Hand-over after the visit to a builder of small open fishing boats.

They want a livewell tank kit: a lidded tank that keeps bait alive on sea water, with pump, hoses and hull fittings. Their owners now use buckets, and the bait dies. Volume is 5,000 kits a year.

**Tank**
- At least 55 L of water, renewed every 10 minutes or faster. The water must arrive with air in it.
- It must not siphon empty when the pump is off, and bait 8 mm thick must not escape.
- Emptied, it may keep half a litre.
- Space on deck is 720 mm long, 530 mm deep and 520 mm high, lid shut and fittings included. Beneath the tank they can cut the deck and give us 100 mm.
- Dry kit 10 kg at most, as one person carries it aboard. They strap the tank down.

**Lid**
- Clear opening at least 300 x 250 mm.
- One wet hand must secure it, with 2 N m at most, and it should keep slop in.
- It must stay open at 15 degrees of heel, and reach no more than 150 mm behind the tank.

**Boat**
- The deck lies about 50 mm above the waterline. An open well in front of the tank holds both hull openings, within half a metre.
- Intake: under water, through a transom raked 17 degrees and up to 80 mm thick, for a 3/4-14 NPSM thread.
- Outlet: G1-1/4, hull up to 25 mm.
- Supply is 12 V with a 2.5 A fuse.
- They want a spare 3/4-14 NPSM port for a deck-wash pump.

**Service**
- Ashore, the owner changes a dead motor by hand with the hoses left on. Pump and hull outlet must also part from their hoses by hand.

Salt water, sun and knocks all year.

**Cost**
Aim for 160 dollars a kit at our door. We are a plastics moulder: our tools mould no threads, and side cores pull only square to the mould's opening.

# The design

**What the water asks for**

At 55 L and 10 minutes the pump must deliver 5.5 L/min; a fuller tank needs more. The nozzle will sit about 0.39 m above the waterline. The drain works by gravity alone, so it must always pass more than the pump sends. I design the pump for 0.3 bar. The tank sees only its own water, about 0.03 bar.

**One pipe for overflow and emptying**

An overflow through the side wall would need a separate drain, with another hole and either a second hose or a tee. I choose a standpipe screwed into the floor. Its top sets the level, and unscrewing it empties the tank through the same hose and hull fitting. That saves parts, which the cost aim wants.

The overflow sill stands 285 mm above the underside of the tank's floor. With about 0.235 m² of water surface and 0.28 m of depth, the tank holds about 65 L. The narrowest place in the drain is the 15 mm bore at the root of a hose barb. From the sill to the waterline there is 0.34 m of head, so 177 mm² x 2.6 m/s gives nearly 28 L/min before losses. I count on 20.

A slotted cap on the pipe keeps bait in. Its slots are 5.5 mm at their widest.

**A shell that drains**

The tank is 638 x 408 x 420 mm in HDPE with a 5 mm wall. Blow moulding would make a cheaper piece, but it stretches the wall thin at the edges and in a sump. Rotational moulding gives a closed shell with an even wall; the hatch opening and holes are cut afterwards.

The shell has about 1.2 m² of surface, so it weighs 1.2 m² x 5 mm x 0.95 = 5.7 kg. Each further millimetre adds 1.1 kg, and a 7 mm wall would take the kit past 10 kg.

The drain flange and its squeezed washer stand 4.2 mm high, so they sit in a sump 4.5 mm deep. Gutters of the same depth lead to it and stiffen the floor. An elbow under the sump turns the drain sideways within the 100 mm below deck.

**Air in the water, and no siphon**

An open hose end would add little air and leave the flow unchecked. A nozzle high on the front wall has a 16 x 2 mm slot that sprays and throttles at once. Its outlet is 46 mm above the sill, so the stopped pump finds air and no siphon forms.

**A pump whose motor lifts out**

A one-piece pump would have to leave its hoses to be repaired. Here the body stays on the transom, and motor, impeller and cap form a cartridge. It twists 45 degrees under two lugs, and a sprung lever keeps it from turning back. At 0.3 bar the thrust on its 69 mm bore is 112 N, carried by the lugs and not by the lever.

Wired straight to the boat, a dead motor would have to be cut loose. Its leads therefore end in a sealed two-pole plug that parts by hand, and the mating half comes in the box for the boat's wiring. The model draws the leads short of the plug.

The motor is a stock 12 V, 22 W unit at 4,000 rpm, which costs less than one of our own. A 34 mm impeller then has a tip speed of 7.1 m/s, and u²/2g gives 2.6 m of head. Less the 0.39 m lift, the slot passes 32 mm² x 6.5 m/s x 0.7 = 8.7 L/min, before hose and strainer losses.

The pickup tube leaves the base 17 degrees below level, so the pump stands upright on the raked transom. Our side cores cannot pull at that angle. The tube is therefore moulded apart and solvent-cemented 26 mm deep into a drilled socket. The seam lies on the sea's side of the hull flange.

The outlet can point in twelve directions, 30 degrees apart, set by a toothed lock ring. The spare port gets a screwed cap with an O-ring.

**Hoses that part by hand**

Hose clamps need a screwdriver. Three identical sockets instead snap behind a collar with two hooks, and a sliding red lock keeps the hooks from spreading. In each socket, the plug's O-ring is squeezed 15%. One socket design serves pump, drain elbow and hull outlet. The fill hose's tank end stays on a plain barb, where 0.25 bar pushes it off with only about 9 N.

**A lid for one hand**

Two latches would press the front corners better, but they need two movements. I use one, turning 105 degrees. Its cam runs under a ramp in the frame and draws the lid onto a 6 mm ring of soft EPDM sponge. A narrow bead, 1.2 mm wide at its tip, keeps the force low.

The sealed lid needs a vent, because the overflow carries air away. Over the 0.105 m² inside the gasket, each millibar of suction would hold the lid with 10.5 N. A 4 mm hole in the handle's recess lets air in.

The lid opens to 115 degrees and leans on heels behind the hinge. Its centre of mass is then about 23 degrees past upright.

**Materials and processes**

- Frame and lid are ASA for the sun, with walls of 3 to 3.5 mm.
- Pump housings are ABS, which welds and cements.
- Handle, cam, nuts, adapter and hull outlet are glass-filled nylon for stiffness.
- Sockets and locks are acetal, which flexes and slides; the overflow screen and strainer collar are PP.
- Inlet and drain elbows, nozzle and standpipe are PVC.

All these are injection moulded, so they need draft, cored-out lumps and bores that a core can leave. Threads are cut afterwards, so they need run-out and enough wall behind them. Most are 3/4-14 NPSM, which shares tools and lets one back nut serve both the inlet and the pickup. Flat gaskets are die-cut.

Motor, shaft seal, O-rings, screws, hinge pins, strainer mesh, grommet, the leads' plug with its mating half, warning plate and reinforced 19 mm hose are bought.

**Building it up**

1. Fit the inlet elbow, its nut and the nozzle, then the drain elbow, flange and standpipe, while the tank is open.
2. Screw the hatch frame down on its bedding, with the nuts reached through the opening. Add gasket, lid with latch and warning plate, and hinge pins.
3. Fit sockets, drain hose, hull outlet and fill hose.
4. Build the cartridge, weld its cap and crimp the plug to its leads. Snap body to base, add port cap and adapter, and cement in the pickup.
5. Twist in the cartridge, pin the lever over its spring, and plug in the pump.

**Check against the brief**

- Capacity: met, about 65 L.
- Renewal in 10 minutes: about 7.5 by the sum above; to be tested.
- Air and siphon: the outlet is 46 mm over the sill. Running water stands higher and leaves an estimated 21 mm; to be tested.
- Bait of 8 mm: met with the standpipe in, slots 5.5 mm. With it out the drain is open, so the bait must be taken out first.
- Water left: about 0.2 L on a level deck (1.3 m of gutter x 31 x 4.2 mm). One degree of tilt away from the drain keeps some 0.8 L more, so the flat floor needs a fall.
- Deck space: met, 638 x 476 x 466 mm, up to the hinge heels. Below deck: met, 53 mm.
- Mass: estimated 8.4 kg; to be weighed.
- Opening: met, 355 x 281 mm.
- Latch: estimated 1.3 to 1.7 N m; to be tested.
- Keeping slop in: to be tested. I estimate 21% mean gasket squeeze but only 13% at the front corners, the price of one latch. That is little for sponge, so the lid's front needs stiffening.
- Lid open at 15 degrees: met at rest, 23 degrees. Reach behind the tank: met, 130 mm.
- Transom: met, to 94 mm. Outlet hull: met at 25 mm (11 + 25 + 18 = 54 of 66 mm).
- Hull openings within half a metre: not shown. The outlet is drawn 0.3 m in front of the tank; hose lengths for the full distance have to be worked out.
- Current: 22 W / 12 V = 1.8 A at the motor's rating, but about 2.6 A at a charging battery's 14.4 V. That is over the fuse, so the pump needs a regulator or a lighter load.
- Deck-wash port: met, 3/4-14 NPSM.
- Salt water, sun and knocks: not shown. ABS turns brittle in the sun and 301 steel pits in salt water, so the pump's outside should be ASA, and the hinge pins, lever spring and impeller ring 316; knocks are to be tested.
- Hoses parted by hand: provided for. Motor change by hand: provided for, with a sealed plug in the leads. Forces of both to be tested.
- Cost: not costed. The single drain, shared sockets and threads, and stock motor serve it.

Other weak spots remain. The open lid is no handhold: its hinge edge may yield at about 125 N. In a rocking boat it will be grabbed all the same, and pulled forward it swings shut, so an engraved plate of 120 x 36 mm, glued to its underside, warns of this when it is open. The hazard stays open until the hinge edge is stronger and a catch holds the lid. Moulding scatter can leave the tank wall a little under 5 mm and the radial O-rings lightly squeezed; the tolerances of both must be worked out before release. The kit has no sea valve, so the cartridge must come out ashore only. Opening the pump or parting a hose afloat can flood the boat, so both hull openings need a valve that shuts by hand; the fit between transom and pump, the mass and the cost have to be worked out.

That need is missed in the model that follows, and I hold back its release until both valves are in.

design.py (build123d, millimetres) builds the pieces and their assembly, and ends with product, the parts list, where each made piece names the folder of its shop programs. Its other words: bodies: what moves as one, the first standing still; joins: how the copies of a body hold; joints: a tree, each at 0 in the pose drawn; after: joints that move first; holds_by: the pair that keeps a setting, or hand, or load; stops: copies that meet at the end of a range; springs: their two ends; cables: drawn only; order: each copy with the way it comes from, and how far; show: about six seconds of the product at work; stands: false if it is held, hung or bolted down; mounted: what a wall, door or bench holds; comes_out: pulls right out; yearly: how many are made in a year; spec: the ratings, loads, sizes and flows of such a product; turn: leaves its place by turning. Part 1 of 2:

FILE: design.py
"""Livewell kit: tank with hatch, cartridge pump, spray nozzle, standpipe, hull outlet and two hoses."""

from math import atan2, degrees, hypot, radians, tan

from build123d import *


DRAFT, CORE_DRAFT = 1, 0.6
CUT = Mode.SUBTRACT

# Threads: major diameter, pitch and tapping size; they are cut after moulding, not moulded
PIPE_D, PIPE_PITCH, PIPE_CORE = 26.3, 25.4 / 14, 24.5  # 3/4-14 NPSM
OUTLET_D, OUTLET_PITCH, OUTLET_CORE = 32.9, 25.4 / 11.5, 30.5  # 1-11.5 NPSM
HULL_D, HULL_PITCH, HULL_CORE = 41.9, 25.4 / 11, 39.2  # G1-1/4
RUN_OUT = 5

# Tank; a plan is length, width and corner radius
TANK_PLAN, TANK_H, TANK_EDGE = (638, 408, 100), 420, 12
TANK_WALL, CROWN_R, PORT_D = 5, 12000, 27
SUMP_D, SUMP_DEPTH, DRAIN_HOLE = 60, 4.5, 33.5  # the drain's flange lies below the floor
GUTTERS, GUTTER_W = 3, 44
INLET_X, INLET_Z, DRAIN_AT = -133, 340, (196, -160)
SPOT_D, SPOT_BORE, SPOT_H, SPOT_Z = 70, 30, 1, 355
DECK_Z = 185  # pump and hull outlet lie below the deck

# Hatch frame, with heights from the tank's top
HATCH_PLAN, SEAL_PLAN = (440, 366, 64), (366, 292, 42)
FRAME_WALL, FLANGE_TOP, RIM_TOP = 3, 10, 16
THROAT_END, THROAT_IN = -34, 4.5
GASKET_D = 6  # soft sponge, ASTM D1056 2A1
BEAD_T, GASKET_SQUEEZE = 2.6, 2.4  # a narrow bead sinks in easily; lid and latch give back part of the squeeze
SCREWS = [(i * x, j * y) for x, y in ((201, 85), (72, 162)) for i in (-1, 1) for j in (-1, 1)]
SCREW_HOLE, SCREW_SINK, SCREW_L = 4.5, 9, 25  # for ISO 10642 M4
SCREW_BOSS, SCREW_FOOT = 12, 8  # the boss seals on the bedding, and its foot stands on the tank
SINK_Z = FLANGE_TOP - (SCREW_SINK - SCREW_HOLE) / 2
BEDDING_T, BEDDING_SET, BEDDING_IN = 3, 2, 5
KEEPER_W, KEEPER_FLAT, KEEPER_RAMP, KEEPER_LEAD = 70, 8, 1.1, 9

# Lid and hinge
LID_TOP, LID_WALL, WALL_PLAN = 24, 3.5, (328, 254, 24)
LID_POSE, LID_OPEN = 63, 115
RIB_T, RIB_END, RIB_CORNER, RIB_BOSS = 2.4, -18, (162, 110.5), 8.4
NOTCH_W, NOTCH_H, SCALLOP_X, SCALLOP_R = 52, 11, 83, 26
EJECTOR_D, EJECTOR_AT = 16, (194, 132)
WARNING_PLAN, WARNING_T, WARNING_Y = (120, 36, 3), 1.5, 80  # between the diagonal ribs, in sight when the lid is open
HINGE_R, HINGE_NOTCH, BARREL_D = 6.8, 11.5, 13
HINGE_Y, HINGE_Z = HATCH_PLAN[1] / 2 - HINGE_R, LID_TOP - HINGE_R
KNUCKLES, KNUCKLE_W, KNUCKLE_PITCH = 3, 58, 117
KNUCKLE_END = KNUCKLE_PITCH + KNUCKLE_W / 2
HEEL_REACH, HINGE_STRIP, STRIP_T = 30, (376, 72, 20), 4.5  # the open lid leans on the heels with a thicker strip
HEEL_Y, HEEL_Z, _ = Vector(-HEEL_REACH, HINGE_R).rotate(Axis.Z, -LID_OPEN) + Vector(0, HINGE_Z)
CORINGS, CORING_PITCH, CORING_Y, FRAME_RIBS = 6, 9, 7.7, 17
PIN_D, PIN_WALL, PIN_L, PIN_X = 5.4, 0.5, 80, 82  # spring pins ISO 13337 5x80 at their free size
PIN_EYE, PIN_TUNNEL = 5.1, 7.5  # each pin is fast in its knuckle, and brakes the lid on both sides of it

# Latch
LATCH_Y, LATCH_TURN = -100, 105
RECESS_R, RECESS_FLANK, RECESS_FAN, RECESS_Z, RECESS_EDGE = 23.2, 45, 59, -4, 5
RECESS_FLOOR = RECESS_Z + LID_WALL
HANDLE_R, HANDLE_L, BLADE_T = 12, 60, 4.8
STOP_R, STOP_H = 22, 6  # low stops leave a finger's room beside the blade
VENT_D, VENT_Y = 4, 18  # lets in the air that the overflow draws off, and drains the recess; behind the cam
SPINDLE_D, SPINDLE_FLATS, SPINDLE_CORD = 14, 11, 2.5
BEARING_D, BEARING_END, GLAND_Z = 24, -10, -6.8
CAM_R, CAM_W, CAM_L, CAM_HUB = 21, 28, 48, 17
CAM_Z, CAM_END, CAM_SCREW_Z = -19, -27, -21.5
TONGUE_W, TONGUE_L, TONGUE_REACH, RAMP_H = 26, 32, 46, 2.5

# Quick connectors and hoses; an O-ring is bore and cord
PLUG_D, PLUG_L, PLUG_BORE = 30, 29, 22
COLLAR_D, COLLAR_T, PLUG_RING, PLUG_ROOT, RING_Z = 38, 3, (26, 2.5), 26.2, 22
SOCKET_D, SOCKET_L, SOCKET_DEPTH = 37, 33, PLUG_L + 0.5
FERRULE_D, FERRULE_L, FERRULE_BEAD = 30.4, 24, 2.5
ARM_X, ARM_T, ARM_W, HOOK_END, TAIL_END = 21.5, 2.4, 10, -10, 36
WEB_Z, WEB_T, HOOK_LAP = 22, 1.2, 1.4  # each arm rocks on a thin web
LOCK_Z, LOCK_W, LOCK_T, LOCK_SLIDE = 10, 10, 2.8, 13
BARBS, BARB_Z, BARB_PITCH, BARB_D, BARB_BORE = 3, 5, 6, 20.8, 15.6
HOSE_BORE, HOSE_D, HOSE_SEAT = 19, 24.6, 24
CUFF_BORE, CUFF_D = 20.2, 25.6  # its ends, as the barbs stretch them
TAIL_SEAT, TAIL_TAPER, TAIL_L = 22.6, 0.6, 18
FILL_ROUTE, DRAIN_ROUTE = [(-149, -247, 187), (-194, -225, 48)], [(108, -293, -42)]

# Wall fittings, standpipe and hull outlet
INLET_FLANGE, INLET_DROP, INLET_LEG, INLET_SHANK = 57, 50, 27, 36
DRAIN_FLANGE, DRAIN_FLANGE_T, DRAIN_DROP, DRAIN_LEG = 44, 2.5, 30, 33
DRAIN_BOSS, DRAIN_SHANK, DRAIN_THREAD, DRAIN_KEY = 38.5, 23, 17.5, 19
DRAIN_RIB_X, DRAIN_RIB_D, SHANK_BORE = 19, 36, 20
INLET_WASHER, DRAIN_WASHER, WASHER_SET = 6, 2, 0.85
NUT_FLANGE, NUT_D, NUT_H, NUT_LUGS = 46, 33, 10, 6
NOZZLE_D, NOZZLE_L, NOZZLE_NECK = 32, 60, 38
NOZZLE_THREAD, NOZZLE_SLOT = 19, (16, 2)
PIPE_L, PIPE_TOP, PIPE_COLLAR = 278, 32.4, 31
PIPE_WALL, PIPE_BORE, PIPE_FOOT, PIPE_TAPPED = 3, 17.6, 13, 17
SCREEN_D, SCREEN_H, SCREEN_SEAT, SCREEN_BEAD = 37, 38, 14, 10
SCREEN_SLOTS, SLOT_R, SLOT_W, SLOT_Z = 6, 15, 5.5, (2, 34)
HULL_FLANGE, HULL_FLANGE_T, HULL_THREAD_END, HULL_PLUG = 74, 11, 66, 85
HULL_NUT_AF, HULL_NUT_H, HULL_NUT_LEAD = 55, 18, 4

# Pump base and pickup, with heights from the seam between base and body
BOWL_D, BOWL_RIM = 84, -14
BOWL_BORE, SNAP_D, SNAP_Z, SNAP_W, SNAP_RAMP = 68.8, 70.5, -3, 1.6, 2.6
SNAP_END = SNAP_Z - SNAP_W - SNAP_RAMP
POCKETS, POCKET_D, POCKET_ARC, POCKET_DEPTH, RING_TEETH = 12, (74, 79.4), 25, 13, 4
PICKUP_Z, PICKUP_ANGLE, PICKUP_END = -42, 17, 163
PICKUP_FLANGE, PICKUP_FLANGE_D, PICKUP_WASHER = 44, 48, 4
STUB_D, PICKUP_NOSE = 29.4, PICKUP_END - 3
STUB_BORE, STUB_FLOOR, SPIGOT_END = 24, 7.2, 18
WASHER_AT, NUT_AT, STRAINER_AT = 72, 141, 152
STRAINER_D, STRAINER_H, STRAINER_LUGS = 62, 13, 6
STRAINER_THREAD, STRAINER_STOP = 8.5, PICKUP_END - STRAINER_AT
MESH_D, MESH_PITCH, MESH_GAP = 56, 3, 1.8
MESH_RIM, MESH_SEAT, MESH_GROOVE, MESH_GROOVE_W = 57.4, 9, 57.5, 1.1
PORT_END, PORT_THREAD, PORT_RING, PORT_LEAD, PORT_GLAND = 46, 15, (24, 2), 1.5, 4.5
PORT_BOSS, PORT_CAP_D, PORT_CAP_AF = 33, 31, 24
PORT_RING_Z, GLAND_END = -(PORT_LEAD + PORT_GLAND) / 2, -PORT_GLAND - 0.7
STUB_RIB, PORT_RIBS = 20, (-44, -27)

# Pump body and outlet
BODY_D, RIM_D, RIM_Z, RIM_END, LOCK_RING_H = 72.4, 90, 68, 73, 15
LAND_D, LAND_Z, DETENT, KEY_D = 70.6, 2.5, 0.4, 73.8  # inside the lock ring
PUMP_RING, PUMP_ROOT, BASE_RING_Z, CUP_RING_Z = (63.5, 3), 64.1, -9.5, 65
GUIDES, GUIDE_R, GUIDE_TOP = 4, 23.65, 31
OUTLET_Z, OUTLET_END, OUTLET_NECK, OUTLET_BORE = 42, 62, 29.8, 23.6
OUTLET_THREAD, EYE_D, EYE_Z = (47.5, 58), 19, -3
ADAPTER_D, ADAPTER_AT, ADAPTER_PLUG = 42, 40, 35
ADAPTER_RING, ADAPTER_SEAT, ADAPTER_THREAD = (25, 2), OUTLET_END - ADAPTER_AT + 1.5, (8.5, 21.5)
RING_LIFT = OUTLET_Z - ADAPTER_D / 2 - LOCK_RING_H

# Motor cartridge, which twists onto two lugs of the body's neck
CARTRIDGE_ANGLE, CARTRIDGE_TWIST, CARTRIDGE_LIFT = 25, 45, 110
NECK_D, NECK_TOP, SKIRT_BORE, NOTCH_R = 76.6, 100.5, 84, 42
LUG_D, LUG_W, LUG_Z, LUG_T, LUG_RAMP, LUG_PLAY = 83.2, 26, 96, 4, 1.2, 0.2
MOTOR_D, MOTOR_L, MOTOR_BOSS, MOTOR_HOLES = 42, 66, 4.5, 29  # size 775 motor with two M4 holes
SHAFT_D, SHAFT_L, SHAFT_FLAT, TERMINAL_Y = 5, 17, 2, 13
MOTOR_Z, CUP_FLOOR, BOSS_D, PEG_D = 24.5, 20.7, 17.5, 3.1
PAD_D, PAD_T, PAD_SET = 24, 3, 2.2
SEAL_D, SEAL_Z, SEAL_H = 15, 13.7, 6
IMPELLER_D, IMPELLER_Z, IMPELLER_H, HUB_Z, VANE_H, VANES = 34, 1, 10, 4.5, 8, 5

# Cap, with heights from its rim, and lever, with heights from its pivot
CAP_D, CAP_H, CAP_Z = 94.5, 61, 95
CAP_LAP, RIDGE = 9, 0.4  # step joint and energy director of the weld
CUP_TOP = CAP_Z + CAP_LAP - RIDGE  # the ridge is drawn unmelted; welded, the cap sinks by its height
GRIPS, GRIP_PITCH = 3, 54
GROMMET_Z, GROMMET_ANGLE, GROMMET_HOLE, GROMMET_L = 39, -63, 10, 10
LEAD_D, LEAD_PITCH = 2.5, 4
PIVOT_X, PIVOT_Z, PIVOT_D, PIVOT_L = -52, 12, 3, 21.5
LEVER_W, LEVER_TOP, LEVER_SWING = 14, 39, 6
PIVOT_EYE, PIVOT_KNURL, SPRING_X, SPRING_Z = 2.9, 3, 4.5, 31
SPRING_D, SPRING_WIRE, SPRING_COILS = 6, 0.6, 5
SPRING_L, SPRING_FREE = 9.5, 13
LEVER_POCKETS = [(0, 11.4, SPRING_L), (-17, 19, 6)]  # place, length and depth

# The lever's cold-formed pin, as (diameter, height)
LEVER_PIN = [(0, 0), (PIVOT_D - 0.6, 0), (PIVOT_D, 0.5), (PIVOT_D, PIVOT_L - 0.3), (PIVOT_D - 0.6, PIVOT_L), (0, PIVOT_L)]

# Cored rooms, as (diameter, height): hinge eyes, the seat of the mesh, the pump's bowl, and the ports for cap and standpipe, 3/4-14 NPSM
HINGE_EYE = [(0, PIN_X - 1), (PIN_EYE, PIN_X - 1), (PIN_EYE, PIN_X + PIN_L - 1), (PIN_TUNNEL, PIN_X + PIN_L),
             (PIN_TUNNEL + 5.3, HATCH_PLAN[0]), (0, HATCH_PLAN[0])]
MESH_ROOM = [(32.6, STRAINER_H), (MESH_RIM + 0.2, STRAINER_H), (MESH_RIM - 0.8, MESH_SEAT + 1.5), (MESH_RIM - 0.85, MESH_SEAT),
             (MESH_D - 1.6, MESH_SEAT), (MESH_D - 1.8, 3), (33, 3)]
BOWL_ROOM = [(0, 0), (BOWL_BORE + 1.6, 0), (BOWL_BORE + 0.25, -1.5), (BOWL_BORE - 0.1, BOWL_RIM - 1.5), (49, -31), (18, -45), (0, -45)]
GLAND = [(0, 0), (28.4, 0), (27.3, -PORT_LEAD), (27.2, GLAND_END), (PIPE_D, GLAND_END)]
PORT_ROOM = [*GLAND, (PIPE_D, -PORT_THREAD - 3), (PIPE_CORE, -PORT_THREAD - 3), (PIPE_CORE, -PORT_THREAD - 7),
             (23.5, -PORT_THREAD - 7.3), (22.6, -PORT_END - 9), (0, -PORT_END - 9)]
DRAIN_ROOM = [*GLAND, (PIPE_D, -PIPE_TAPPED), (PIPE_CORE, -PIPE_TAPPED), (PIPE_CORE, -PIPE_TAPPED - 3),
              (DRAIN_KEY - 1, -PIPE_TAPPED - 5), (0, -PIPE_TAPPED - 5)]

ALONG_X, ALONG_Y = Rot(Y=90), Rot(X=-90)
BOTH_WAYS, BOTH_SIDES = (Location(), Rot(X=180)), (ALONG_X, Rot(Y=-90))
HINGE = Pos(0, HINGE_Y, HINGE_Z)
PICKUP = Pos(Z=PICKUP_Z) * Rot(Y=-90 - PICKUP_ANGLE)
PORT = Pos(PORT_END, 0, PICKUP_Z) * ALONG_X
OUTLET = Pos(Z=OUTLET_Z) * ALONG_X
MOTOR_SEAT = Rot(Z=CARTRIDGE_ANGLE + GROMMET_ANGLE) * Pos(Z=MOTOR_Z)
PIVOT = Pos(PIVOT_X, 0, PIVOT_Z)
SPRING = Pos(SPRING_X, 0, SPRING_Z) * Rot(Y=-90)
GROMMET = Rot(Z=GROMMET_ANGLE) * Pos(CAP_D / 2 - 0.75, 0, GROMMET_Z) * ALONG_X
FRONT = Pos(Y=CROWN_R - TANK_PLAN[1] / 2) * Rot(Z=degrees(INLET_X / CROWN_R)) * Pos(Y=-CROWN_R)
INLET = FRONT * Rot(X=-DRAFT) * Pos(Z=INLET_Z) * ALONG_Y * Rot(Z=90)
SUMP, PIPE_SEAT = Pos(*DRAIN_AT, -SUMP_DEPTH), Pos(Z=DRAIN_FLANGE_T)
SPOT = Pos(TANK_PLAN[0] / 2, 0) * Rot(Y=-DRAFT) * Pos(Z=SPOT_Z) * ALONG_X


def revolved(*profile, arc=360, mode=Mode.ADD):
    """Revolves a profile of (diameter, height) points about z; a third figure rounds that corner."""
    with BuildSketch(Plane.XZ) as section:
        Polygon(*[(d / 2, z) for d, z, *_ in profile])
        for d, z, radius in (point for point in profile if len(point) == 3):
            fillet(section.vertices().sort_by_distance((d / 2, z, 0))[0], radius)
    add(revolve(section.sketch, Axis.Z, arc, mode=Mode.PRIVATE), rotation=(0, 0, -arc / 2), mode=mode)


def peg(d, z0, z1, taper=CORE_DRAFT, mode=Mode.ADD):
    """A boss or bore that narrows by its draft from z0 to z1."""
    revolved((0, z0), (d, z0), (d - 2 * abs(z1 - z0) * tan(radians(taper)), z1), (0, z1), mode=mode)


def pad(outline, z0, z1, taper=DRAFT, mode=Mode.ADD):
    """Extrudes a sketch, which narrows by its draft from z0 to z1."""
    block = extrude(outline.sketch, abs(z1 - z0), taper=taper, mode=Mode.PRIVATE)
    add(Pos(Z=z0) * (block if z1 > z0 else block.mirror(Plane.XY)), mode=mode)


def slab(plan, z0, z1, grow=0, taper=DRAFT, mode=Mode.ADD):
    """A pad of a plan (length, width, corner radius), grown all round."""
    length, width, radius = plan
    with BuildSketch() as outline:
        Rectangle(length + 2 * grow, width + 2 * grow)
        if radius:
            fillet(outline.vertices(), radius + grow)
    pad(outline, z0, z1, taper, mode)


def ring_groove(root, cord, z):
    """The groove for an O-ring on a spigot."""
    half, outside = 2 * cord / 3, root + 2 * cord + 1
    revolved((root, z - half), (outside, z - half - 0.2), (outside, z + half + 0.2), (root, z + half), mode=CUT)


def plug(neck):
    """The male half of a quick connector: neck, collar for the hooks, and nose with the O-ring's groove."""
    revolved((0, -neck), (PLUG_D, -neck), (PLUG_D, PLUG_L - 2), (PLUG_D - 2, PLUG_L), (0, PLUG_L))
    revolved((PLUG_D, -COLLAR_T), (COLLAR_D, 0.15 - COLLAR_T), (COLLAR_D, -0.4), (PLUG_D, 0))
    ring_groove(PLUG_ROOT, PLUG_RING[1], RING_Z)


def port_plug(collar, length):
    """A 3/4-14 NPSM plug under a collar, with a neck for its O-ring."""
    revolved((0, 2.5), (collar, 2.5), (collar, 0), (PIPE_D + 0.6, 0), (PIPE_D + 0.6, -PORT_LEAD),
             (PORT_RING[0], -PORT_LEAD - 0.1), (PORT_RING[0], -PORT_GLAND), (PIPE_D, -PORT_GLAND - 0.5),
             (PIPE_D, 0.6 - length), (PIPE_D - 2.4, -length), (0, -length))


def barbs():  # for 3/4 in hose
    peg(HOSE_BORE + 0.2, -1, BARB_Z, 0)
    with Locations(*[(0, 0, BARB_Z + n * BARB_PITCH) for n in range(BARBS)]):
        revolved((0, 0), (HOSE_BORE + 0.2, 0), (BARB_D, 0.2), (HOSE_BORE - 0.2, BARB_PITCH), (0, BARB_PITCH))


def tank_body(inset=0):
    """The closed tank with crowned sides, or the room inside its wall."""
    length, width, radius = TANK_PLAN
    x, y = CROWN_R - length / 2, CROWN_R - width / 2
    with BuildSketch() as plan:
        Circle(length)
        for centre in ((x, 0), (0, y), (-x, 0), (0, -y)):
            with Locations(Pos(*centre) * Rot(Z=45)):
                Circle(CROWN_R - inset, mode=Mode.INTERSECT)
        fillet(plan.vertices(), radius - inset)
    with BuildPart() as body:
        pad(plan, inset, TANK_H - inset)
        edges = body.edges().group_by(Axis.Z)
        fillet(edges[0] + edges[-1], TANK_EDGE - inset)
        with Locations(SPOT * Pos(Z=-inset)):  # raised seat for a spare fitting
            bore, outside = SPOT_BORE + inset / 3, SPOT_D - inset / 3
            revolved((bore, -0.5), (outside, -0.5), (outside - 9, SPOT_H), (bore + 9, SPOT_H))
        # gutters stiffen the floor and lead to the sump
        with Locations((0, DRAIN_AT[1])):
            slab((2 * DRAIN_AT[0] + GUTTER_W, GUTTER_W, 18), inset, inset - SUMP_DEPTH, grow=-inset / 4, taper=65)
        with GridLocations(DRAIN_AT[0], 0, GUTTERS, 1):
            slab((GUTTER_W, GUTTER_W - 2 * DRAIN_AT[1], 18), inset, inset - SUMP_DEPTH, grow=-inset / 4, taper=65)
        with Locations(DRAIN_AT):
            peg(SUMP_D - inset, inset, inset - SUMP_DEPTH, 45)
    return body.part


def make_tank():
    with BuildPart() as tank:
        add(tank_body())
        add(tank_body(TANK_WALL), mode=CUT)
        slab(SEAL_PLAN, TANK_H + 1, TANK_H - 10, taper=0, mode=CUT)
        with Locations(*SCREWS):
            peg(SCREW_HOLE, TANK_H + 1, TANK_H - 10, 0, CUT)
        for place, d in ((INLET, PORT_D), (SUMP, DRAIN_HOLE)):
            with Locations(place):
                peg(d, -1, 10, 0, CUT)
    return tank.part


def keeper_notch():
    """The notch in the frame's throat; a steep lead catches the cam while the gasket holds the lid up, and a gentle ramp ends the squeeze."""
    with BuildPart() as notch:
        with BuildSketch(Plane.XZ.offset(SEAL_PLAN[1] / 2 - THROAT_IN - 1.2)):
            Polygon((0, THROAT_END), (KEEPER_W / 2, THROAT_END), (KEEPER_W / 2 - 0.5, CAM_Z + KEEPER_LEAD),
                    (1.5 * KEEPER_FLAT, CAM_Z + KEEPER_RAMP), (KEEPER_FLAT / 2, CAM_Z), (0, CAM_Z))
            mirror(about=Plane.YZ)
        extrude(amount=10)
    return notch.part

def make_hatch_frame():
    under = FLANGE_TOP - FRAME_WALL
    with BuildSketch(Plane.YZ) as knuckle:
        Polygon((-HINGE_R - 0.3, 0), (HEEL_Y + FRAME_WALL + 0.7, 0), (HEEL_Y + FRAME_WALL, HEEL_Z), (HEEL_Y, HEEL_Z),
                (HEEL_Y - 2, LID_TOP), (-HINGE_R + 0.1, LID_TOP))
        fillet(knuckle.vertices().sort_by_distance((-HINGE_R, LID_TOP, 0))[0], HINGE_R)
        fillet(knuckle.vertices().sort_by_distance((HEEL_Y, LID_TOP, 0))[:3], 1.2)
    with BuildPart() as frame:
        slab(HATCH_PLAN, 0, FLANGE_TOP)
        fillet(frame.edges().group_by(Axis.Z)[-1], 4)
        slab(SEAL_PLAN, FLANGE_TOP, RIM_TOP, grow=7, taper=14)
        with BuildPart(), Locations((0, HINGE_Y)):  # knuckles, whose heels stop the open lid
            add(extrude(knuckle.sketch, KNUCKLES * KNUCKLE_PITCH / 2, both=True, mode=Mode.PRIVATE))
            with GridLocations(KNUCKLE_PITCH, 0, KNUCKLES + 1, 1):
                slab((KNUCKLE_PITCH - KNUCKLE_W + 0.8, 50, 0), HEEL_Z, 0, taper=CORE_DRAFT, mode=CUT)
        # underside: hollow flange, bedding rib, ribs behind the throat, screw bosses, cored knuckles and seats for the pins
        slab(HATCH_PLAN, 0, under, grow=-FRAME_WALL, mode=CUT)
        slab(SEAL_PLAN, under, BEDDING_SET, grow=6.5)
        slab(SEAL_PLAN, 0, FLANGE_TOP, grow=4, mode=CUT)
        with Locations((0, (SEAL_PLAN[1] + HATCH_PLAN[1]) / 4 - 2)), GridLocations(2 * CORING_PITCH, 0, FRAME_RIBS, 1):
            slab((FRAME_WALL, (HATCH_PLAN[1] - SEAL_PLAN[1]) / 2, 0), FLANGE_TOP, BEDDING_SET)
        with Locations(*SCREWS):
            peg(SCREW_BOSS, under, BEDDING_SET)
            peg(SCREW_FOOT, BEDDING_SET, 0)
            revolved((0, 0), (SCREW_HOLE + 0.2, 0), (SCREW_HOLE, SINK_Z), (SCREW_SINK, FLANGE_TOP), (0, FLANGE_TOP), mode=CUT)
        with Locations((0, HINGE_Y + CORING_Y)), GridLocations(KNUCKLE_PITCH, 0, KNUCKLES, 1), GridLocations(CORING_PITCH, 0, CORINGS, 1):
            slab((5.6, 23, 1), 0, LID_TOP - FRAME_WALL + 0.2, mode=CUT)
        with Locations((0, HINGE_Y + 1.4)), GridLocations(2 * KNUCKLE_PITCH, 0, 2, 1):
            slab((CORINGS * CORING_PITCH, 11.2, 0), LID_TOP - FRAME_WALL + 0.4, HINGE_Z - HINGE_R)
        # throat, with the keeper notch for the cam
        slab(SEAL_PLAN, FLANGE_TOP, THROAT_END, grow=FRAME_WALL - THROAT_IN)
        slab(SEAL_PLAN, RIM_TOP, THROAT_END, grow=-THROAT_IN, mode=CUT)
        add(keeper_notch(), mode=CUT)
        add(Pos(Z=RIM_TOP) * make_lid_gasket(), mode=CUT)
        with Locations(HINGE), Locations(*BOTH_SIDES):
            revolved(*HINGE_EYE, mode=CUT)
    return frame.part


def make_bedding():
    with BuildPart() as bedding:
        slab(HATCH_PLAN, 0, BEDDING_T, grow=-BEDDING_IN, taper=0)
        slab(SEAL_PLAN, 0, BEDDING_T, taper=0, mode=CUT)
        with Locations(*SCREWS):
            Hole(SCREW_FOOT / 2)
    return bedding.part


def make_lid_gasket():
    with BuildSketch() as loop:
        RectangleRounded(*SEAL_PLAN)
    path = loop.wire()
    with BuildPart() as gasket:
        with BuildSketch(Plane(path @ 0, x_dir=(0, 0, 1), z_dir=path % 0)):
            Circle(GASKET_D / 2)
        sweep(path=path)
    return gasket.part


def recess_outline(inset):
    """The fan in which the handle swings; at each stop the blade lies parallel to a flank."""
    left, right = (Vector(0, RECESS_FLANK).rotate(Axis.Z, side * LATCH_TURN / 2) for side in (1, -1))
    with BuildSketch() as fan:
        with BuildLine():
            ThreePointArc(right, (0, RECESS_FAN), left)
            Polyline(left, (0, 0), right)
        make_face()
        offset(amount=RECESS_R - inset)
    return fan


def make_lid():
    under, bead = LID_TOP - LID_WALL, RIM_TOP + GASKET_D / 2 - GASKET_SQUEEZE
    with BuildPart() as lid:
        slab(HATCH_PLAN, HINGE_Z, LID_TOP)
        fillet(lid.edges().group_by(Axis.Z)[-1], HINGE_R - 0.2)
        slab(HATCH_PLAN, HINGE_Z, FLANGE_TOP)
        with BuildPart(mode=CUT) as hollow:
            slab(HATCH_PLAN, FLANGE_TOP, under, grow=-LID_WALL)
            fillet(hollow.edges().group_by(Axis.Z)[-1], 3)
        # sealing bead, inner wall, diagonal ribs and their bosses
        for plan, half, end, taper in ((SEAL_PLAN, BEAD_T / 2, bead, 10), (WALL_PLAN, 1.4, RIB_END, CORE_DRAFT)):
            with BuildPart():
                slab(plan, under, end, half, taper)
                slab(plan, end, under, (under - end) * tan(radians(taper)) - half, taper, CUT)
        slant = degrees(atan2(RIB_CORNER[1], RIB_CORNER[0]))
        with Locations(Rot(Z=slant), Rot(Z=-slant)):
            slab((2 * hypot(*RIB_CORNER), RIB_T, 0), under, RIB_END, taper=CORE_DRAFT)
        with Locations((0, 0), *GridLocations(2 * RIB_CORNER[0], 2 * RIB_CORNER[1], 2, 2)):
            peg(RIB_BOSS, under, RIB_END)
            peg(5, RIB_END, under, mode=CUT)
        with Locations((0, LATCH_Y + RECESS_FAN + RECESS_R + 8)):
            slab((RIB_T, 20, 0), under, RECESS_Z + RECESS_EDGE, taper=CORE_DRAFT)
        with Locations((0, -WALL_PLAN[1] / 2)):
            slab((NOTCH_W, 6, 0), RIB_END, RIB_END + NOTCH_H, mode=CUT)
        with Locations((0, WALL_PLAN[1] / 2, RIB_END - 6)), GridLocations(2 * SCALLOP_X, 0, 2, 1):
            Cylinder(SCALLOP_R, 8, rotation=(90, 0, 0), mode=CUT)
        with GridLocations(2 * EJECTOR_AT[0], 2 * EJECTOR_AT[1], 2, 2):  # ejector marks
            peg(EJECTOR_D, under, under - 0.3)
        for inset, top, mode in ((0, under, Mode.ADD), (LID_WALL, LID_TOP, CUT)):  # the handle's recess
            with BuildPart(mode=mode) as recess, Locations((0, LATCH_Y)):
                pad(recess_outline(inset), top, RECESS_Z + inset)
                fillet(recess.edges().group_by(Axis.Z)[0], RECESS_EDGE - inset)
        with Locations((0, LATCH_Y)):
            for side in (1, -1):  # the handle's stops
                with Locations(Rot(Z=-side * LATCH_TURN / 2) * Pos(side * (BLADE_T + RECESS_R - 3) / 2, STOP_R)):
                    slab((RECESS_R - 3, RIB_T, 0), RECESS_FLOOR, RECESS_FLOOR + STOP_H)
            peg(BEARING_D, RECESS_Z, BEARING_END)
            peg(SPINDLE_D + 0.55, RECESS_FLOOR, BEARING_END, mode=CUT)
            peg(SPINDLE_D + 3.9, BEARING_END, GLAND_Z, mode=CUT)  # O-ring seat
            with Locations((0, VENT_Y)):
                peg(VENT_D, RECESS_Z, RECESS_FLOOR, 0, CUT)
        # hinge: thicker strip, ribs, cheeks, two barrels, three notches and a rounded back
        with Locations((0, HINGE_Y + 2 - HINGE_STRIP[1] / 2)):
            slab(HINGE_STRIP, under, LID_TOP - STRIP_T, taper=80)
        for count, width in ((KNUCKLES - 1, RIB_T), (KNUCKLES, KNUCKLE_W + 1 + 2 * LID_WALL)):
            with Locations((0, HINGE_Y - 1.5)), GridLocations(KNUCKLE_PITCH, 0, count, 1):
                slab((width, 13, 0), under + 0.5, FLANGE_TOP + 0.6)
        with Locations(HINGE):
            with Locations(*BOTH_SIDES):
                peg(BARREL_D, KNUCKLE_END - 1, PIN_X + PIN_L, 0)
                revolved(*HINGE_EYE, mode=CUT)
            with GridLocations(KNUCKLE_PITCH, 0, KNUCKLES, 1), Locations(*BOTH_WAYS):
                slab((KNUCKLE_W + 1, 2 * HINGE_NOTCH, 0), 8, 0, mode=CUT)
        with BuildSketch(Plane.YZ):
            with Locations((HINGE_Y, HINGE_Z)):
                Rectangle(10, 10, align=(Align.MIN, Align.MAX))
                Circle(HINGE_R + 0.1, mode=CUT)
        extrude(amount=HATCH_PLAN[0], both=True, mode=CUT)
    return lid.part


def make_warning_plate():
    with BuildPart() as plate:
        slab(WARNING_PLAN, 0, WARNING_T, taper=0)
    return plate.part


def make_hinge_pin():
    bore = PIN_D - 2 * PIN_WALL
    with BuildPart() as pin:
        revolved((bore, 0), (PIN_D - 0.6, 0), (PIN_D, 0.6), (PIN_D, PIN_L - 0.6), (PIN_D - 0.6, PIN_L), (bore, PIN_L), arc=330)
    return pin.part


def make_handle():
    top = LID_TOP - 2
    with BuildSketch() as grip:
        Circle(SPINDLE_D / 2)
        with Locations((0, HANDLE_L / 2)):
            RectangleRounded(BLADE_T, HANDLE_L, 2.2)
        fillet(grip.vertices().sort_by(Axis.Y)[:2], 3)
    with BuildPart() as handle:
        pad(grip, RECESS_FLOOR, top)
        fillet(handle.edges().group_by(Axis.Z)[-1], 1.5)
        peg(2 * HANDLE_R, RECESS_FLOOR, RECESS_FLOOR + 2.5)
        peg(SPINDLE_D + 0.2, RECESS_FLOOR, CAM_Z + 0.5)
        with PolarLocations(SPINDLE_FLATS / 2 + 2, 2, -LATCH_TURN / 2):
            slab((4.2, SPINDLE_D, 0), CAM_Z, BEARING_END, taper=CORE_DRAFT, mode=CUT)
        peg(4.8, CAM_Z, top - 3, mode=CUT)  # pilot for a 5.5 tapping screw
    return handle.part


def make_cam():
    ramp, web = CAM_Z - RAMP_H, CAM_Z - 3.2
    tongue, heel = (0, TONGUE_L / 2 - TONGUE_REACH), (0, CAM_L / 2 - CAM_R)
    with BuildSketch() as hub:
        Circle(CAM_R)
        with Locations(heel):
            Rectangle(CAM_W, CAM_L)
    with BuildSketch() as pockets:
        offset(hub.sketch, -2.5, kind=Kind.INTERSECTION)
    with BuildSketch() as key:
        Circle(SPINDLE_D / 2 + 0.15)
        Rectangle(SPINDLE_FLATS + 0.3, 20, mode=Mode.INTERSECT)
    with BuildPart() as cam:
        with Locations(tongue):  # ramps that draw the lid down
            slab((TONGUE_W, TONGUE_L, 7), ramp, CAM_Z, taper=35)
        with BuildSketch(Plane.XZ):
            Polygon((-TONGUE_W / 2, ramp), (TONGUE_W / 2, ramp), (4, CAM_Z), (-4, CAM_Z))
        extrude(amount=TONGUE_REACH, mode=Mode.INTERSECT)
        with Locations(tongue):
            slab((TONGUE_W, TONGUE_L, 7), ramp, ramp - 3.5)
        with Locations((0, 10 - TONGUE_REACH)):
            slab((14, 8, 3), ramp - 3.5, web, mode=CUT)
        pad(hub, ramp, CAM_Z)
        pad(hub, ramp, CAM_END)
        pad(pockets, CAM_END, web, mode=CUT)
        with Locations(heel):
            slab((RIB_T, CAM_L - 3, 0), web, CAM_END)
        peg(CAM_HUB, web, CAM_END)
        peg(SPINDLE_D + 6.5, CAM_Z, BEARING_END - 0.3)
        pad(key, BEARING_END, CAM_Z + 0.5, CORE_DRAFT, CUT)
        peg(11.6, CAM_END, CAM_SCREW_Z, mode=CUT)
        peg(6, CAM_END, BEARING_END, mode=CUT)
    return cam.part


def leg_bore(leg):
    """The bore of an elbow's plug; its mouth is a taper that takes a hose tail."""
    seat = TAIL_SEAT - 2 * PLUG_L * tan(radians(TAIL_TAPER))
    return [(0, PLUG_L), (TAIL_SEAT, PLUG_L), (seat, 0), (SHANK_BORE + 1, -2),
            (SHANK_BORE + 0.2, -leg - 2), (16, -leg - 7), (8, -leg - 10), (0, -leg - 10)]


def elbow(drop, leg, *outside):
    """A wall elbow: the end of that profile points along z, and its plug along x."""
    with Locations((0, 0, -drop)):
        Sphere(PLUG_D / 2, rotation=(0, 45, 0))
    revolved((0, -drop), (PLUG_D, -drop), *outside)
    with Locations(Pos(leg, 0, -drop) * ALONG_X):
        plug(leg)
        revolved(*leg_bore(leg), mode=CUT)


def make_inlet_elbow():
    with BuildPart() as part:
        elbow(INLET_DROP, INLET_LEG, (PLUG_D, -5.2, 1.5), (INLET_FLANGE, -4.5, 1), (INLET_FLANGE, 0),
              (PIPE_D, 0), (PIPE_D, INLET_SHANK - 1), (PIPE_D - 2, INLET_SHANK), (0, INLET_SHANK))  # 3/4-14 NPSM
        peg(SHANK_BORE, INLET_SHANK, -INLET_DROP, mode=CUT)
        peg(SHANK_BORE + 1, INLET_SHANK, INLET_SHANK - 1, 45, CUT)
    return part.part


def make_hose_tail():  # wedged and cemented in the inlet's plug, and covered by the hose
    with BuildPart() as tail:
        peg(TAIL_SEAT - 0.12, 0, -TAIL_L, TAIL_TAPER)
        barbs()
        peg(BARB_BORE + 0.6, -TAIL_L, HOSE_SEAT, mode=CUT)
    return tail.part


def make_drain_elbow():
    floor = -DRAIN_THREAD - 4
    with BuildPart() as part:
        elbow(DRAIN_DROP, DRAIN_LEG, (PLUG_D, floor - 5), (DRAIN_BOSS, floor - 1), (DRAIN_BOSS, -3.3), (DRAIN_FLANGE, -3), (DRAIN_FLANGE, 0), (0, 0))
        with Locations(Pos(DRAIN_RIB_X, 0, -DRAIN_DROP) * ALONG_X):
            revolved((PLUG_D - 1, -1.6), (DRAIN_RIB_D, -1.2), (DRAIN_RIB_D, 1.2), (PLUG_D - 1, 1.6))
        revolved((0, 0), (OUTLET_D, 0), (OUTLET_D, -DRAIN_THREAD), (OUTLET_CORE, -DRAIN_THREAD), (OUTLET_CORE, floor),
                 (SHANK_BORE, floor - 4), (SHANK_BORE - 0.4, -DRAIN_DROP), (0, -DRAIN_DROP), mode=CUT)  # 1-11.5 NPSM
    return part.part


def make_drain_flange():
    """Screwed through the floor into the elbow by a key on four lugs; its bore takes the standpipe."""
    with BuildSketch() as key:
        Circle(PIPE_CORE / 2 - 0.3)
        with PolarLocations(PIPE_CORE / 2, 4):
            Rectangle(PIPE_CORE - DRAIN_KEY, 3, mode=CUT)
    with BuildPart() as flange:
        revolved((0, -DRAIN_SHANK), (OUTLET_D - 2.6, -DRAIN_SHANK), (OUTLET_D, 1.3 - DRAIN_SHANK), (OUTLET_D, 0), (DRAIN_FLANGE, 0),
                 (DRAIN_FLANGE - 0.1, DRAIN_FLANGE_T, 0.5), (0, DRAIN_FLANGE_T))  # 1-11.5 NPSM
        with Locations(PIPE_SEAT):
            revolved(*DRAIN_ROOM, mode=CUT)
        pad(key, 0, -DRAIN_SHANK, CORE_DRAFT, CUT)
    return flange.part


def washer(outside, bore, thickness):
    with BuildPart() as part:
        revolved((bore, 0), (outside, 0), (outside, thickness), (bore, thickness))
    return part.part


def make_inlet_washer():
    return washer(INLET_FLANGE + 2, PORT_D, INLET_WASHER)


def make_drain_washer():
    return washer(DRAIN_FLANGE, DRAIN_HOLE, DRAIN_WASHER)


def make_pickup_washer():
    return washer(PICKUP_FLANGE_D + 1, PIPE_D - 0.6, PICKUP_WASHER)


def make_motor_pad():
    return washer(PAD_D, BOSS_D, PAD_T)


def make_back_nut():  # 3/4-14 NPSM, with six lugs for the fingers
    with BuildPart() as nut:
        peg(NUT_FLANGE, 0, 4)
        peg(NUT_D, 4, NUT_H)
        with PolarLocations(NUT_FLANGE / 4, NUT_LUGS):
            slab((NUT_FLANGE / 2 - 1, 4, 1.5), 4, NUT_H)
        Hole(PIPE_D / 2)
    return nut.part


def make_nozzle():
    outside = [(0, 0), (NOZZLE_D, 0), (NOZZLE_D - 2.5, NOZZLE_NECK), (NOZZLE_D - 6, NOZZLE_L), (0, NOZZLE_L)]
    inside = [(0, 0), (PIPE_D, 0), (PIPE_D, NOZZLE_THREAD), (PIPE_CORE, NOZZLE_THREAD), (PIPE_CORE, NOZZLE_THREAD + 4),
              (23.8, NOZZLE_THREAD + 4.2), (23.4, NOZZLE_NECK), (NOZZLE_SLOT[0], NOZZLE_L), (0, NOZZLE_L)]  # 3/4-14 NPSM
    with BuildPart() as nozzle:
        for profile, wide, flat, mode in ((outside, 15.5, 3.6, Mode.ADD), (inside, 12.4, NOZZLE_SLOT[1] / 2, CUT)):
            with BuildPart(mode=mode):
                revolved(*profile)
                with BuildSketch(Plane.YZ):  # flattened to a bill
                    Polygon((0, 0), (20, 0), (wide, NOZZLE_NECK - 1), (flat + 0.15, NOZZLE_L - 6), (flat, NOZZLE_L), (0, NOZZLE_L))
                    mirror(about=Plane.YZ)
                extrude(amount=20, both=True, mode=Mode.INTERSECT)
    return nozzle.part


def make_standpipe():
    bead = PIPE_L - SCREEN_BEAD
    with BuildPart() as pipe:
        revolved((0, 0), (PIPE_D, 0), (PIPE_TOP, PIPE_L - SCREEN_SEAT), (PIPE_TOP - 0.3, PIPE_L), (0, PIPE_L))
        port_plug(PIPE_COLLAR, PIPE_FOOT)
        revolved((0, -PIPE_FOOT), (PIPE_BORE, -PIPE_FOOT), (PIPE_TOP - 2 * PIPE_WALL, PIPE_L), (0, PIPE_L), mode=CUT)
        # groove for the screen's bead
        revolved((PIPE_TOP + 0.2, bead - 2), (PIPE_TOP - 1.3, bead), (PIPE_TOP + 0.2, bead + 1.3), mode=CUT)
    return pipe.part


def make_screen():
    with BuildPart() as screen:
        revolved((PIPE_TOP + 0.7, -SCREEN_SEAT), (SCREEN_D, -SCREEN_SEAT), (SCREEN_D - 0.5, 1.5), (34, 1.5), (28, SCREEN_H, 1.5),
                 (0, SCREEN_H), (0, SCREEN_H - 2), (24.8, SCREEN_H - 2), (30.6, 0), (PIPE_TOP + 0.4, 0))
        with PolarLocations(0, 2), Locations((0, 0, -SCREEN_BEAD)):  # the skirt goes oval as two beads pass
            revolved((PIPE_TOP + 0.9, -2.6), (PIPE_TOP - 0.9, 0), (PIPE_TOP + 0.9, 1.7), arc=40)
        with PolarLocations(SLOT_R, SCREEN_SLOTS):
            slab((9, SLOT_W, 0), SLOT_Z[1], SLOT_Z[0], taper=CORE_DRAFT, mode=CUT)
    return screen.part


def make_hull_outlet():
    with BuildPart() as outlet:
        revolved((0, 0), (HULL_FLANGE - 0.4, 0), (HULL_FLANGE, HULL_FLANGE_T), (0, HULL_FLANGE_T))
        fillet(outlet.edges().group_by(Axis.Z)[0], 9)
        with PolarLocations(0, 8):  # cored back
            revolved((45, HULL_FLANGE_T), (67, HULL_FLANGE_T), (65, 6.5), (58, 3.5), (45.4, 3.5), arc=40, mode=CUT)
        revolved((0, 5), (HULL_D, 5), (HULL_D, HULL_THREAD_END - 1), (HULL_D - 2, HULL_THREAD_END),
                 (PLUG_D, HULL_THREAD_END + 2), (0, HULL_THREAD_END + 2))  # G1-1/4
        with Locations((0, 0, HULL_PLUG)):
            plug(HULL_PLUG - HULL_THREAD_END)
        revolved((0, -1), (HULL_D, -1), (HULL_D, 0), (33.5, 0, 3), (32.2, HULL_THREAD_END - 5), (PLUG_BORE + 0.6, HULL_THREAD_END),
                 (PLUG_BORE - 0.4, HULL_PLUG + PLUG_L), (0, HULL_PLUG + PLUG_L), mode=CUT)
    return outlet.part


def make_hull_nut():
    inner, outer, top = HULL_NUT_AF - 7.4, HULL_NUT_AF - 3.6, HULL_NUT_H - 4
    with BuildSketch() as flats:
        RegularPolygon(HULL_NUT_AF / 2, 6, major_radius=False)
    with BuildPart() as nut:
        revolved((0, 0), (HULL_FLANGE + 1, 0), (HULL_FLANGE + 0.7, 6.5, 2.5), (0, 7))
        pad(flats, 5, HULL_NUT_H)
        # cored and ribbed underside
        revolved((inner, 0), (69, 0), (68, 3.2), (outer + 0.4, 3.6), (outer, top), (inner + 0.4, top), mode=CUT)
        with PolarLocations((inner + outer) / 4, 6, 30):
            slab((4.4, RIB_T, 0), top, 0)
        Hole(HULL_D / 2)  # G1-1/4
        peg(HULL_D + 0.7, 0, HULL_NUT_LEAD, mode=CUT)
    return nut.part

def make_socket():
    """Squeezing the tails of its two arms lifts their hooks; the lock slides on the arms between two stops, over a detent."""
    back, catch, hook = ARM_X + ARM_T, -COLLAR_T - 0.1, COLLAR_D / 2 - HOOK_LAP
    front, rear = LOCK_Z - LOCK_W / 2 - 0.2, LOCK_Z + LOCK_W / 2 + 0.2
    root, heel = SOCKET_D / 2 - 1.5, SOCKET_D / 2 + 1
    with BuildSketch() as arm:
        Polygon((ARM_X, WEB_Z), (ARM_X, catch), (hook, catch), (hook, catch - 1), (ARM_X, HOOK_END), (back, HOOK_END),
                (back + 0.8, HOOK_END + 1.5), (back, HOOK_END + 4), (back, front - 3), (back + 0.8, front - 1), (back + 0.8, front),
                (back, front), (back, rear), (back + 0.55, rear + 0.8), (back - 0.3, rear + 2.5), (back - 0.3, rear + LOCK_SLIDE),
                (back + 1.2, rear + LOCK_SLIDE), (back + 1.2, TAIL_END - 1.5), (back - 0.3, TAIL_END), (ARM_X, TAIL_END),
                (heel, SOCKET_L - 0.5), (heel, SOCKET_L - 2), (ARM_X, SOCKET_L - 3.5))
        with Locations((root, WEB_Z)):
            Rectangle(ARM_X + 1 - root, WEB_T, align=(Align.MIN, Align.CENTER))
    with BuildPart() as socket:
        revolved((0, 0), (SOCKET_D, 0), (SOCKET_D, SOCKET_L - 1.3), (SOCKET_D - 2, SOCKET_L - 0.3), (0, SOCKET_L))
        with Locations((0, 0, SOCKET_L)):
            barbs()
        with PolarLocations(0, 2), Locations(Rot(X=90)):
            pad(arm, 0, ARM_W / 2, CORE_DRAFT)
            pad(arm, 0, -ARM_W / 2, CORE_DRAFT)
        revolved((0, 0), (PLUG_D + 2.5, 0), (PLUG_D + 0.85, 2.5), (PLUG_D + 0.3, SOCKET_DEPTH), (0, SOCKET_DEPTH), mode=CUT)
        peg(BARB_BORE, SOCKET_L + FERRULE_L, PLUG_L, mode=CUT)
    return socket.part


def make_ferrule():
    """Squeezes the hose on the barbs; the bead in its mouth locks behind the last one."""
    with BuildPart() as ferrule:
        revolved((HOSE_D + 0.1, FERRULE_BEAD), (CUFF_D + 0.6, 0), (FERRULE_D, 0), (FERRULE_D - 0.6, FERRULE_L, 1.5),
                 (CUFF_D - 0.1, FERRULE_L), (CUFF_D - 0.5, BARB_Z))
    return ferrule.part


def make_socket_lock():
    """A ring that keeps both hooks from lifting; slid back over the webs, it lets the arms rock."""
    inner, span = SOCKET_D / 2 + 0.15, 2 * (ARM_X + ARM_T) + 0.3
    with BuildSketch() as ring:
        Circle(inner + LOCK_T)
        RectangleRounded(span + 6.4, ARM_W + 6, 1.5)
        Circle(inner, mode=CUT)
        Rectangle(span, ARM_W + 0.3, mode=CUT)
    with BuildPart() as lock:
        pad(ring, 0, LOCK_W / 2, CORE_DRAFT)
        pad(ring, 0, -LOCK_W / 2, CORE_DRAFT)
    return lock.part


def make_pump_base():
    with BuildPart() as base:
        revolved((0, 0), (BOWL_D, 0), (BOWL_D - 1, BOWL_RIM, 5), (54, -33, 60), (26, -47), (0, -47))
        with Locations(PICKUP):
            revolved((0, -2), (STUB_D, -2), (STUB_D, PICKUP_FLANGE - 4.2, 2), (PICKUP_FLANGE_D, PICKUP_FLANGE - 3.2),
                     (PICKUP_FLANGE_D, PICKUP_FLANGE), (0, PICKUP_FLANGE))
        with Locations(PORT):
            revolved((0, -PORT_END - 4), (30, -PORT_END - 4), (30, -28), (PORT_BOSS, -26), (PORT_BOSS, 0), (0, 0))
        with Locations(PICKUP * Pos(Z=STUB_RIB) * Rot(Z=180), *[PORT * Pos(Z=z) for z in PORT_RIBS]):  # ribs under the tee
            revolved((26, -1.5), (40, -1), (40, 1), (26, 1.5), arc=120)
        revolved(*BOWL_ROOM, mode=CUT)
        # groove for the body's bead, with a ramp that leads the O-ring on into its seat
        revolved((0, SNAP_Z), (SNAP_D, SNAP_Z), (SNAP_D, SNAP_Z - SNAP_W), (BOWL_BORE, SNAP_END), (0, SNAP_END), mode=CUT)
        with PolarLocations(0, POCKETS, 45):  # for the lock ring's teeth
            revolved((POCKET_D[0], 0), (POCKET_D[1], 0), (POCKET_D[1] - 0.3, -POCKET_DEPTH),
                     (POCKET_D[0] + 0.3, -POCKET_DEPTH), arc=POCKET_ARC, mode=CUT)
        with Locations(PICKUP):
            revolved((0, PICKUP_FLANGE), (STUB_BORE, PICKUP_FLANGE), (STUB_BORE, STUB_FLOOR), (0, 0), mode=CUT)
        with Locations(PORT):
            revolved(*PORT_ROOM, mode=CUT)
    return base.part


def make_pickup():  # cemented deep in the base, with the seam on the sea's side of the hull flange
    spigot = STUB_BORE - 0.06
    with BuildPart() as tube:
        revolved((0, SPIGOT_END), (spigot - 1, SPIGOT_END), (spigot, SPIGOT_END + 1), (spigot, PICKUP_FLANGE), (PIPE_D, PICKUP_FLANGE),
                 (PIPE_D, PICKUP_NOSE - 1), (PIPE_CORE - 0.4, PICKUP_NOSE), (PIPE_CORE - 0.4, PICKUP_END), (0, PICKUP_END))  # 3/4-14 NPSM
        peg(SHANK_BORE, PICKUP_END, 0, mode=CUT)
    return tube.part


def make_port_cap():
    with BuildSketch() as flats:
        RegularPolygon(PORT_CAP_AF / 2, 6, major_radius=False)
    with BuildPart() as cap:
        port_plug(PORT_CAP_D, PORT_THREAD)
        pad(flats, 2.5, 7)
        peg(19, -PORT_THREAD, 4, mode=CUT)
    return cap.part


def make_pump_body():
    waist, waist_top, lug = BOWL_BORE - 0.4, LOCK_RING_H - 1, LUG_Z + LUG_PLAY
    with BuildPart() as body:
        revolved((0, BOWL_RIM), (waist - 1.5, BOWL_RIM), (waist, BOWL_RIM + 1), (waist, SNAP_END + 1), (SNAP_D - 0.3, SNAP_Z - 1),
                 (SNAP_D - 0.3, SNAP_Z - 0.1), (waist, SNAP_Z), (waist, waist_top), (BODY_D, waist_top + 0.2), (BODY_D, 20),
                 (75.3, RIM_Z - 0.35, 4), (RIM_D, RIM_Z), (RIM_D, RIM_END - 0.3), (NECK_D, RIM_END), (NECK_D, NECK_TOP), (0, NECK_TOP))
        ring_groove(PUMP_ROOT, PUMP_RING[1], BASE_RING_Z)
        with BuildPart():  # two bayonet lugs, whose ramps draw the cartridge home
            revolved((NECK_D - 1, lug - 0.05), (LUG_D, lug + 0.05), (LUG_D, lug + LUG_T - 0.4), (NECK_D - 1, lug + LUG_T - 0.3))
            with BuildSketch(Plane.XZ):
                Polygon((0, lug - 1), (LUG_W / 2 - 11, lug - 1), (LUG_W / 2, lug + LUG_RAMP), (LUG_W / 2, NECK_TOP), (0, NECK_TOP))
                mirror(about=Plane.YZ)
            extrude(amount=LUG_D, both=True, mode=Mode.INTERSECT)
        with PolarLocations(NOTCH_R + 3, 2, CARTRIDGE_ANGLE):  # notches for the lever's tooth
            slab((6, LEVER_W + 0.9, 0), RIM_END, RIM_Z - 1, taper=CORE_DRAFT, mode=CUT)
        with PolarLocations(0, 2), Locations((0, 0, LAND_Z + 2)):  # detents that hold the lock ring down or up
            revolved((waist - 0.4, -4.2), (LAND_D + 2 * DETENT, -0.5), (LAND_D + 2 * DETENT, 0.5), (waist - 0.4, 4.2), arc=12)
        slab((3, KEY_D, 0), 0.3, waist_top + 0.5, taper=0)  # keys for the lock ring
        with Locations(OUTLET):  # 1-11.5 NPSM, and a rib that stops the adapter and the raised lock ring
            start, end = OUTLET_THREAD
            revolved((0, 0), (OUTLET_NECK, 0), (OUTLET_NECK, start - 0.3), (OUTLET_D, start), (OUTLET_D, end - 0.8),
                     (OUTLET_NECK, end), (OUTLET_NECK, OUTLET_END), (0, OUTLET_END))
            slab((ADAPTER_D, 3, 0), 0, ADAPTER_AT, taper=0)
            peg(OUTLET_BORE, OUTLET_END, 0, mode=CUT)
        # neck, seal seat, water jacket, impeller chamber and eye, and vanes that keep the cartridge from tipping
        revolved((0, NECK_TOP), (BOWL_BORE + 2.4, NECK_TOP), (BOWL_BORE + 1.6, RIM_END), (BOWL_BORE + 0.15, RIM_END - 2.5),
                 (BOWL_BORE - 0.1, CUP_RING_Z - 6), (66.2, 20), (42, 8), (41.6, 0), (EYE_D + 0.2, 0), (EYE_D, EYE_Z), (0, EYE_Z), mode=CUT)
        with PolarLocations(GUIDE_R + 5.2, GUIDES, CARTRIDGE_ANGLE):
            slab((10.4, RIB_T, 0), 9, GUIDE_TOP, taper=CORE_DRAFT)
        revolved((0, EYE_Z), (47, EYE_Z), (47.4, 7), (59.6, 13), (60.2, BOWL_RIM), (0, BOWL_RIM), mode=CUT)
    return body.part


def make_lock_ring():
    with BuildPart() as ring:  # the land in its bore clears the body's bead and rides over the detents
        revolved((BODY_D, 0), (BOWL_D, 0), (BOWL_D - 0.2, 3.5), (77.8, 5.2, 3), (77.5, LOCK_RING_H, 1), (BODY_D + 1, LOCK_RING_H),
                 (BODY_D + 0.8, LAND_Z + 3.3), (LAND_D, LAND_Z + 0.5), (LAND_D, LAND_Z - 0.5))
        with PolarLocations(0, RING_TEETH, 45):  # teeth and keyways
            revolved((POCKET_D[0] + 0.7, 0), (POCKET_D[1] - 0.7, 0), (POCKET_D[1] - 0.8, -3),
                     (POCKET_D[0] + 0.8, -3), arc=POCKET_ARC - 0.8)
        slab((3.7, KEY_D + 1.1, 0), LOCK_RING_H, 0, taper=CORE_DRAFT, mode=CUT)
    return ring.part


def make_adapter():
    seat, (start, end) = ADAPTER_SEAT, ADAPTER_THREAD
    with BuildPart() as adapter:
        revolved((0, 0), (ADAPTER_D, 0), (ADAPTER_D, seat - 4), (39, seat - 2.5), (38.5, seat + 2),
                 (34.4, seat + 4), (34.4, ADAPTER_PLUG - 1), (0, ADAPTER_PLUG - 1))
        with Locations((0, 0, ADAPTER_PLUG)):
            plug(5)
        revolved((0, 0), (OUTLET_D, 0), (OUTLET_D, end), (OUTLET_CORE, end), (OUTLET_CORE, seat),
                 (24.8, seat), (24.5, ADAPTER_PLUG - 1), (0, ADAPTER_PLUG - 1), mode=CUT)  # 1-11.5 NPSM
        peg(OUTLET_D + 2.2, 0, start, mode=CUT)
        peg(PLUG_BORE + 0.4, ADAPTER_PLUG + PLUG_L, 0, mode=CUT)
    return adapter.part
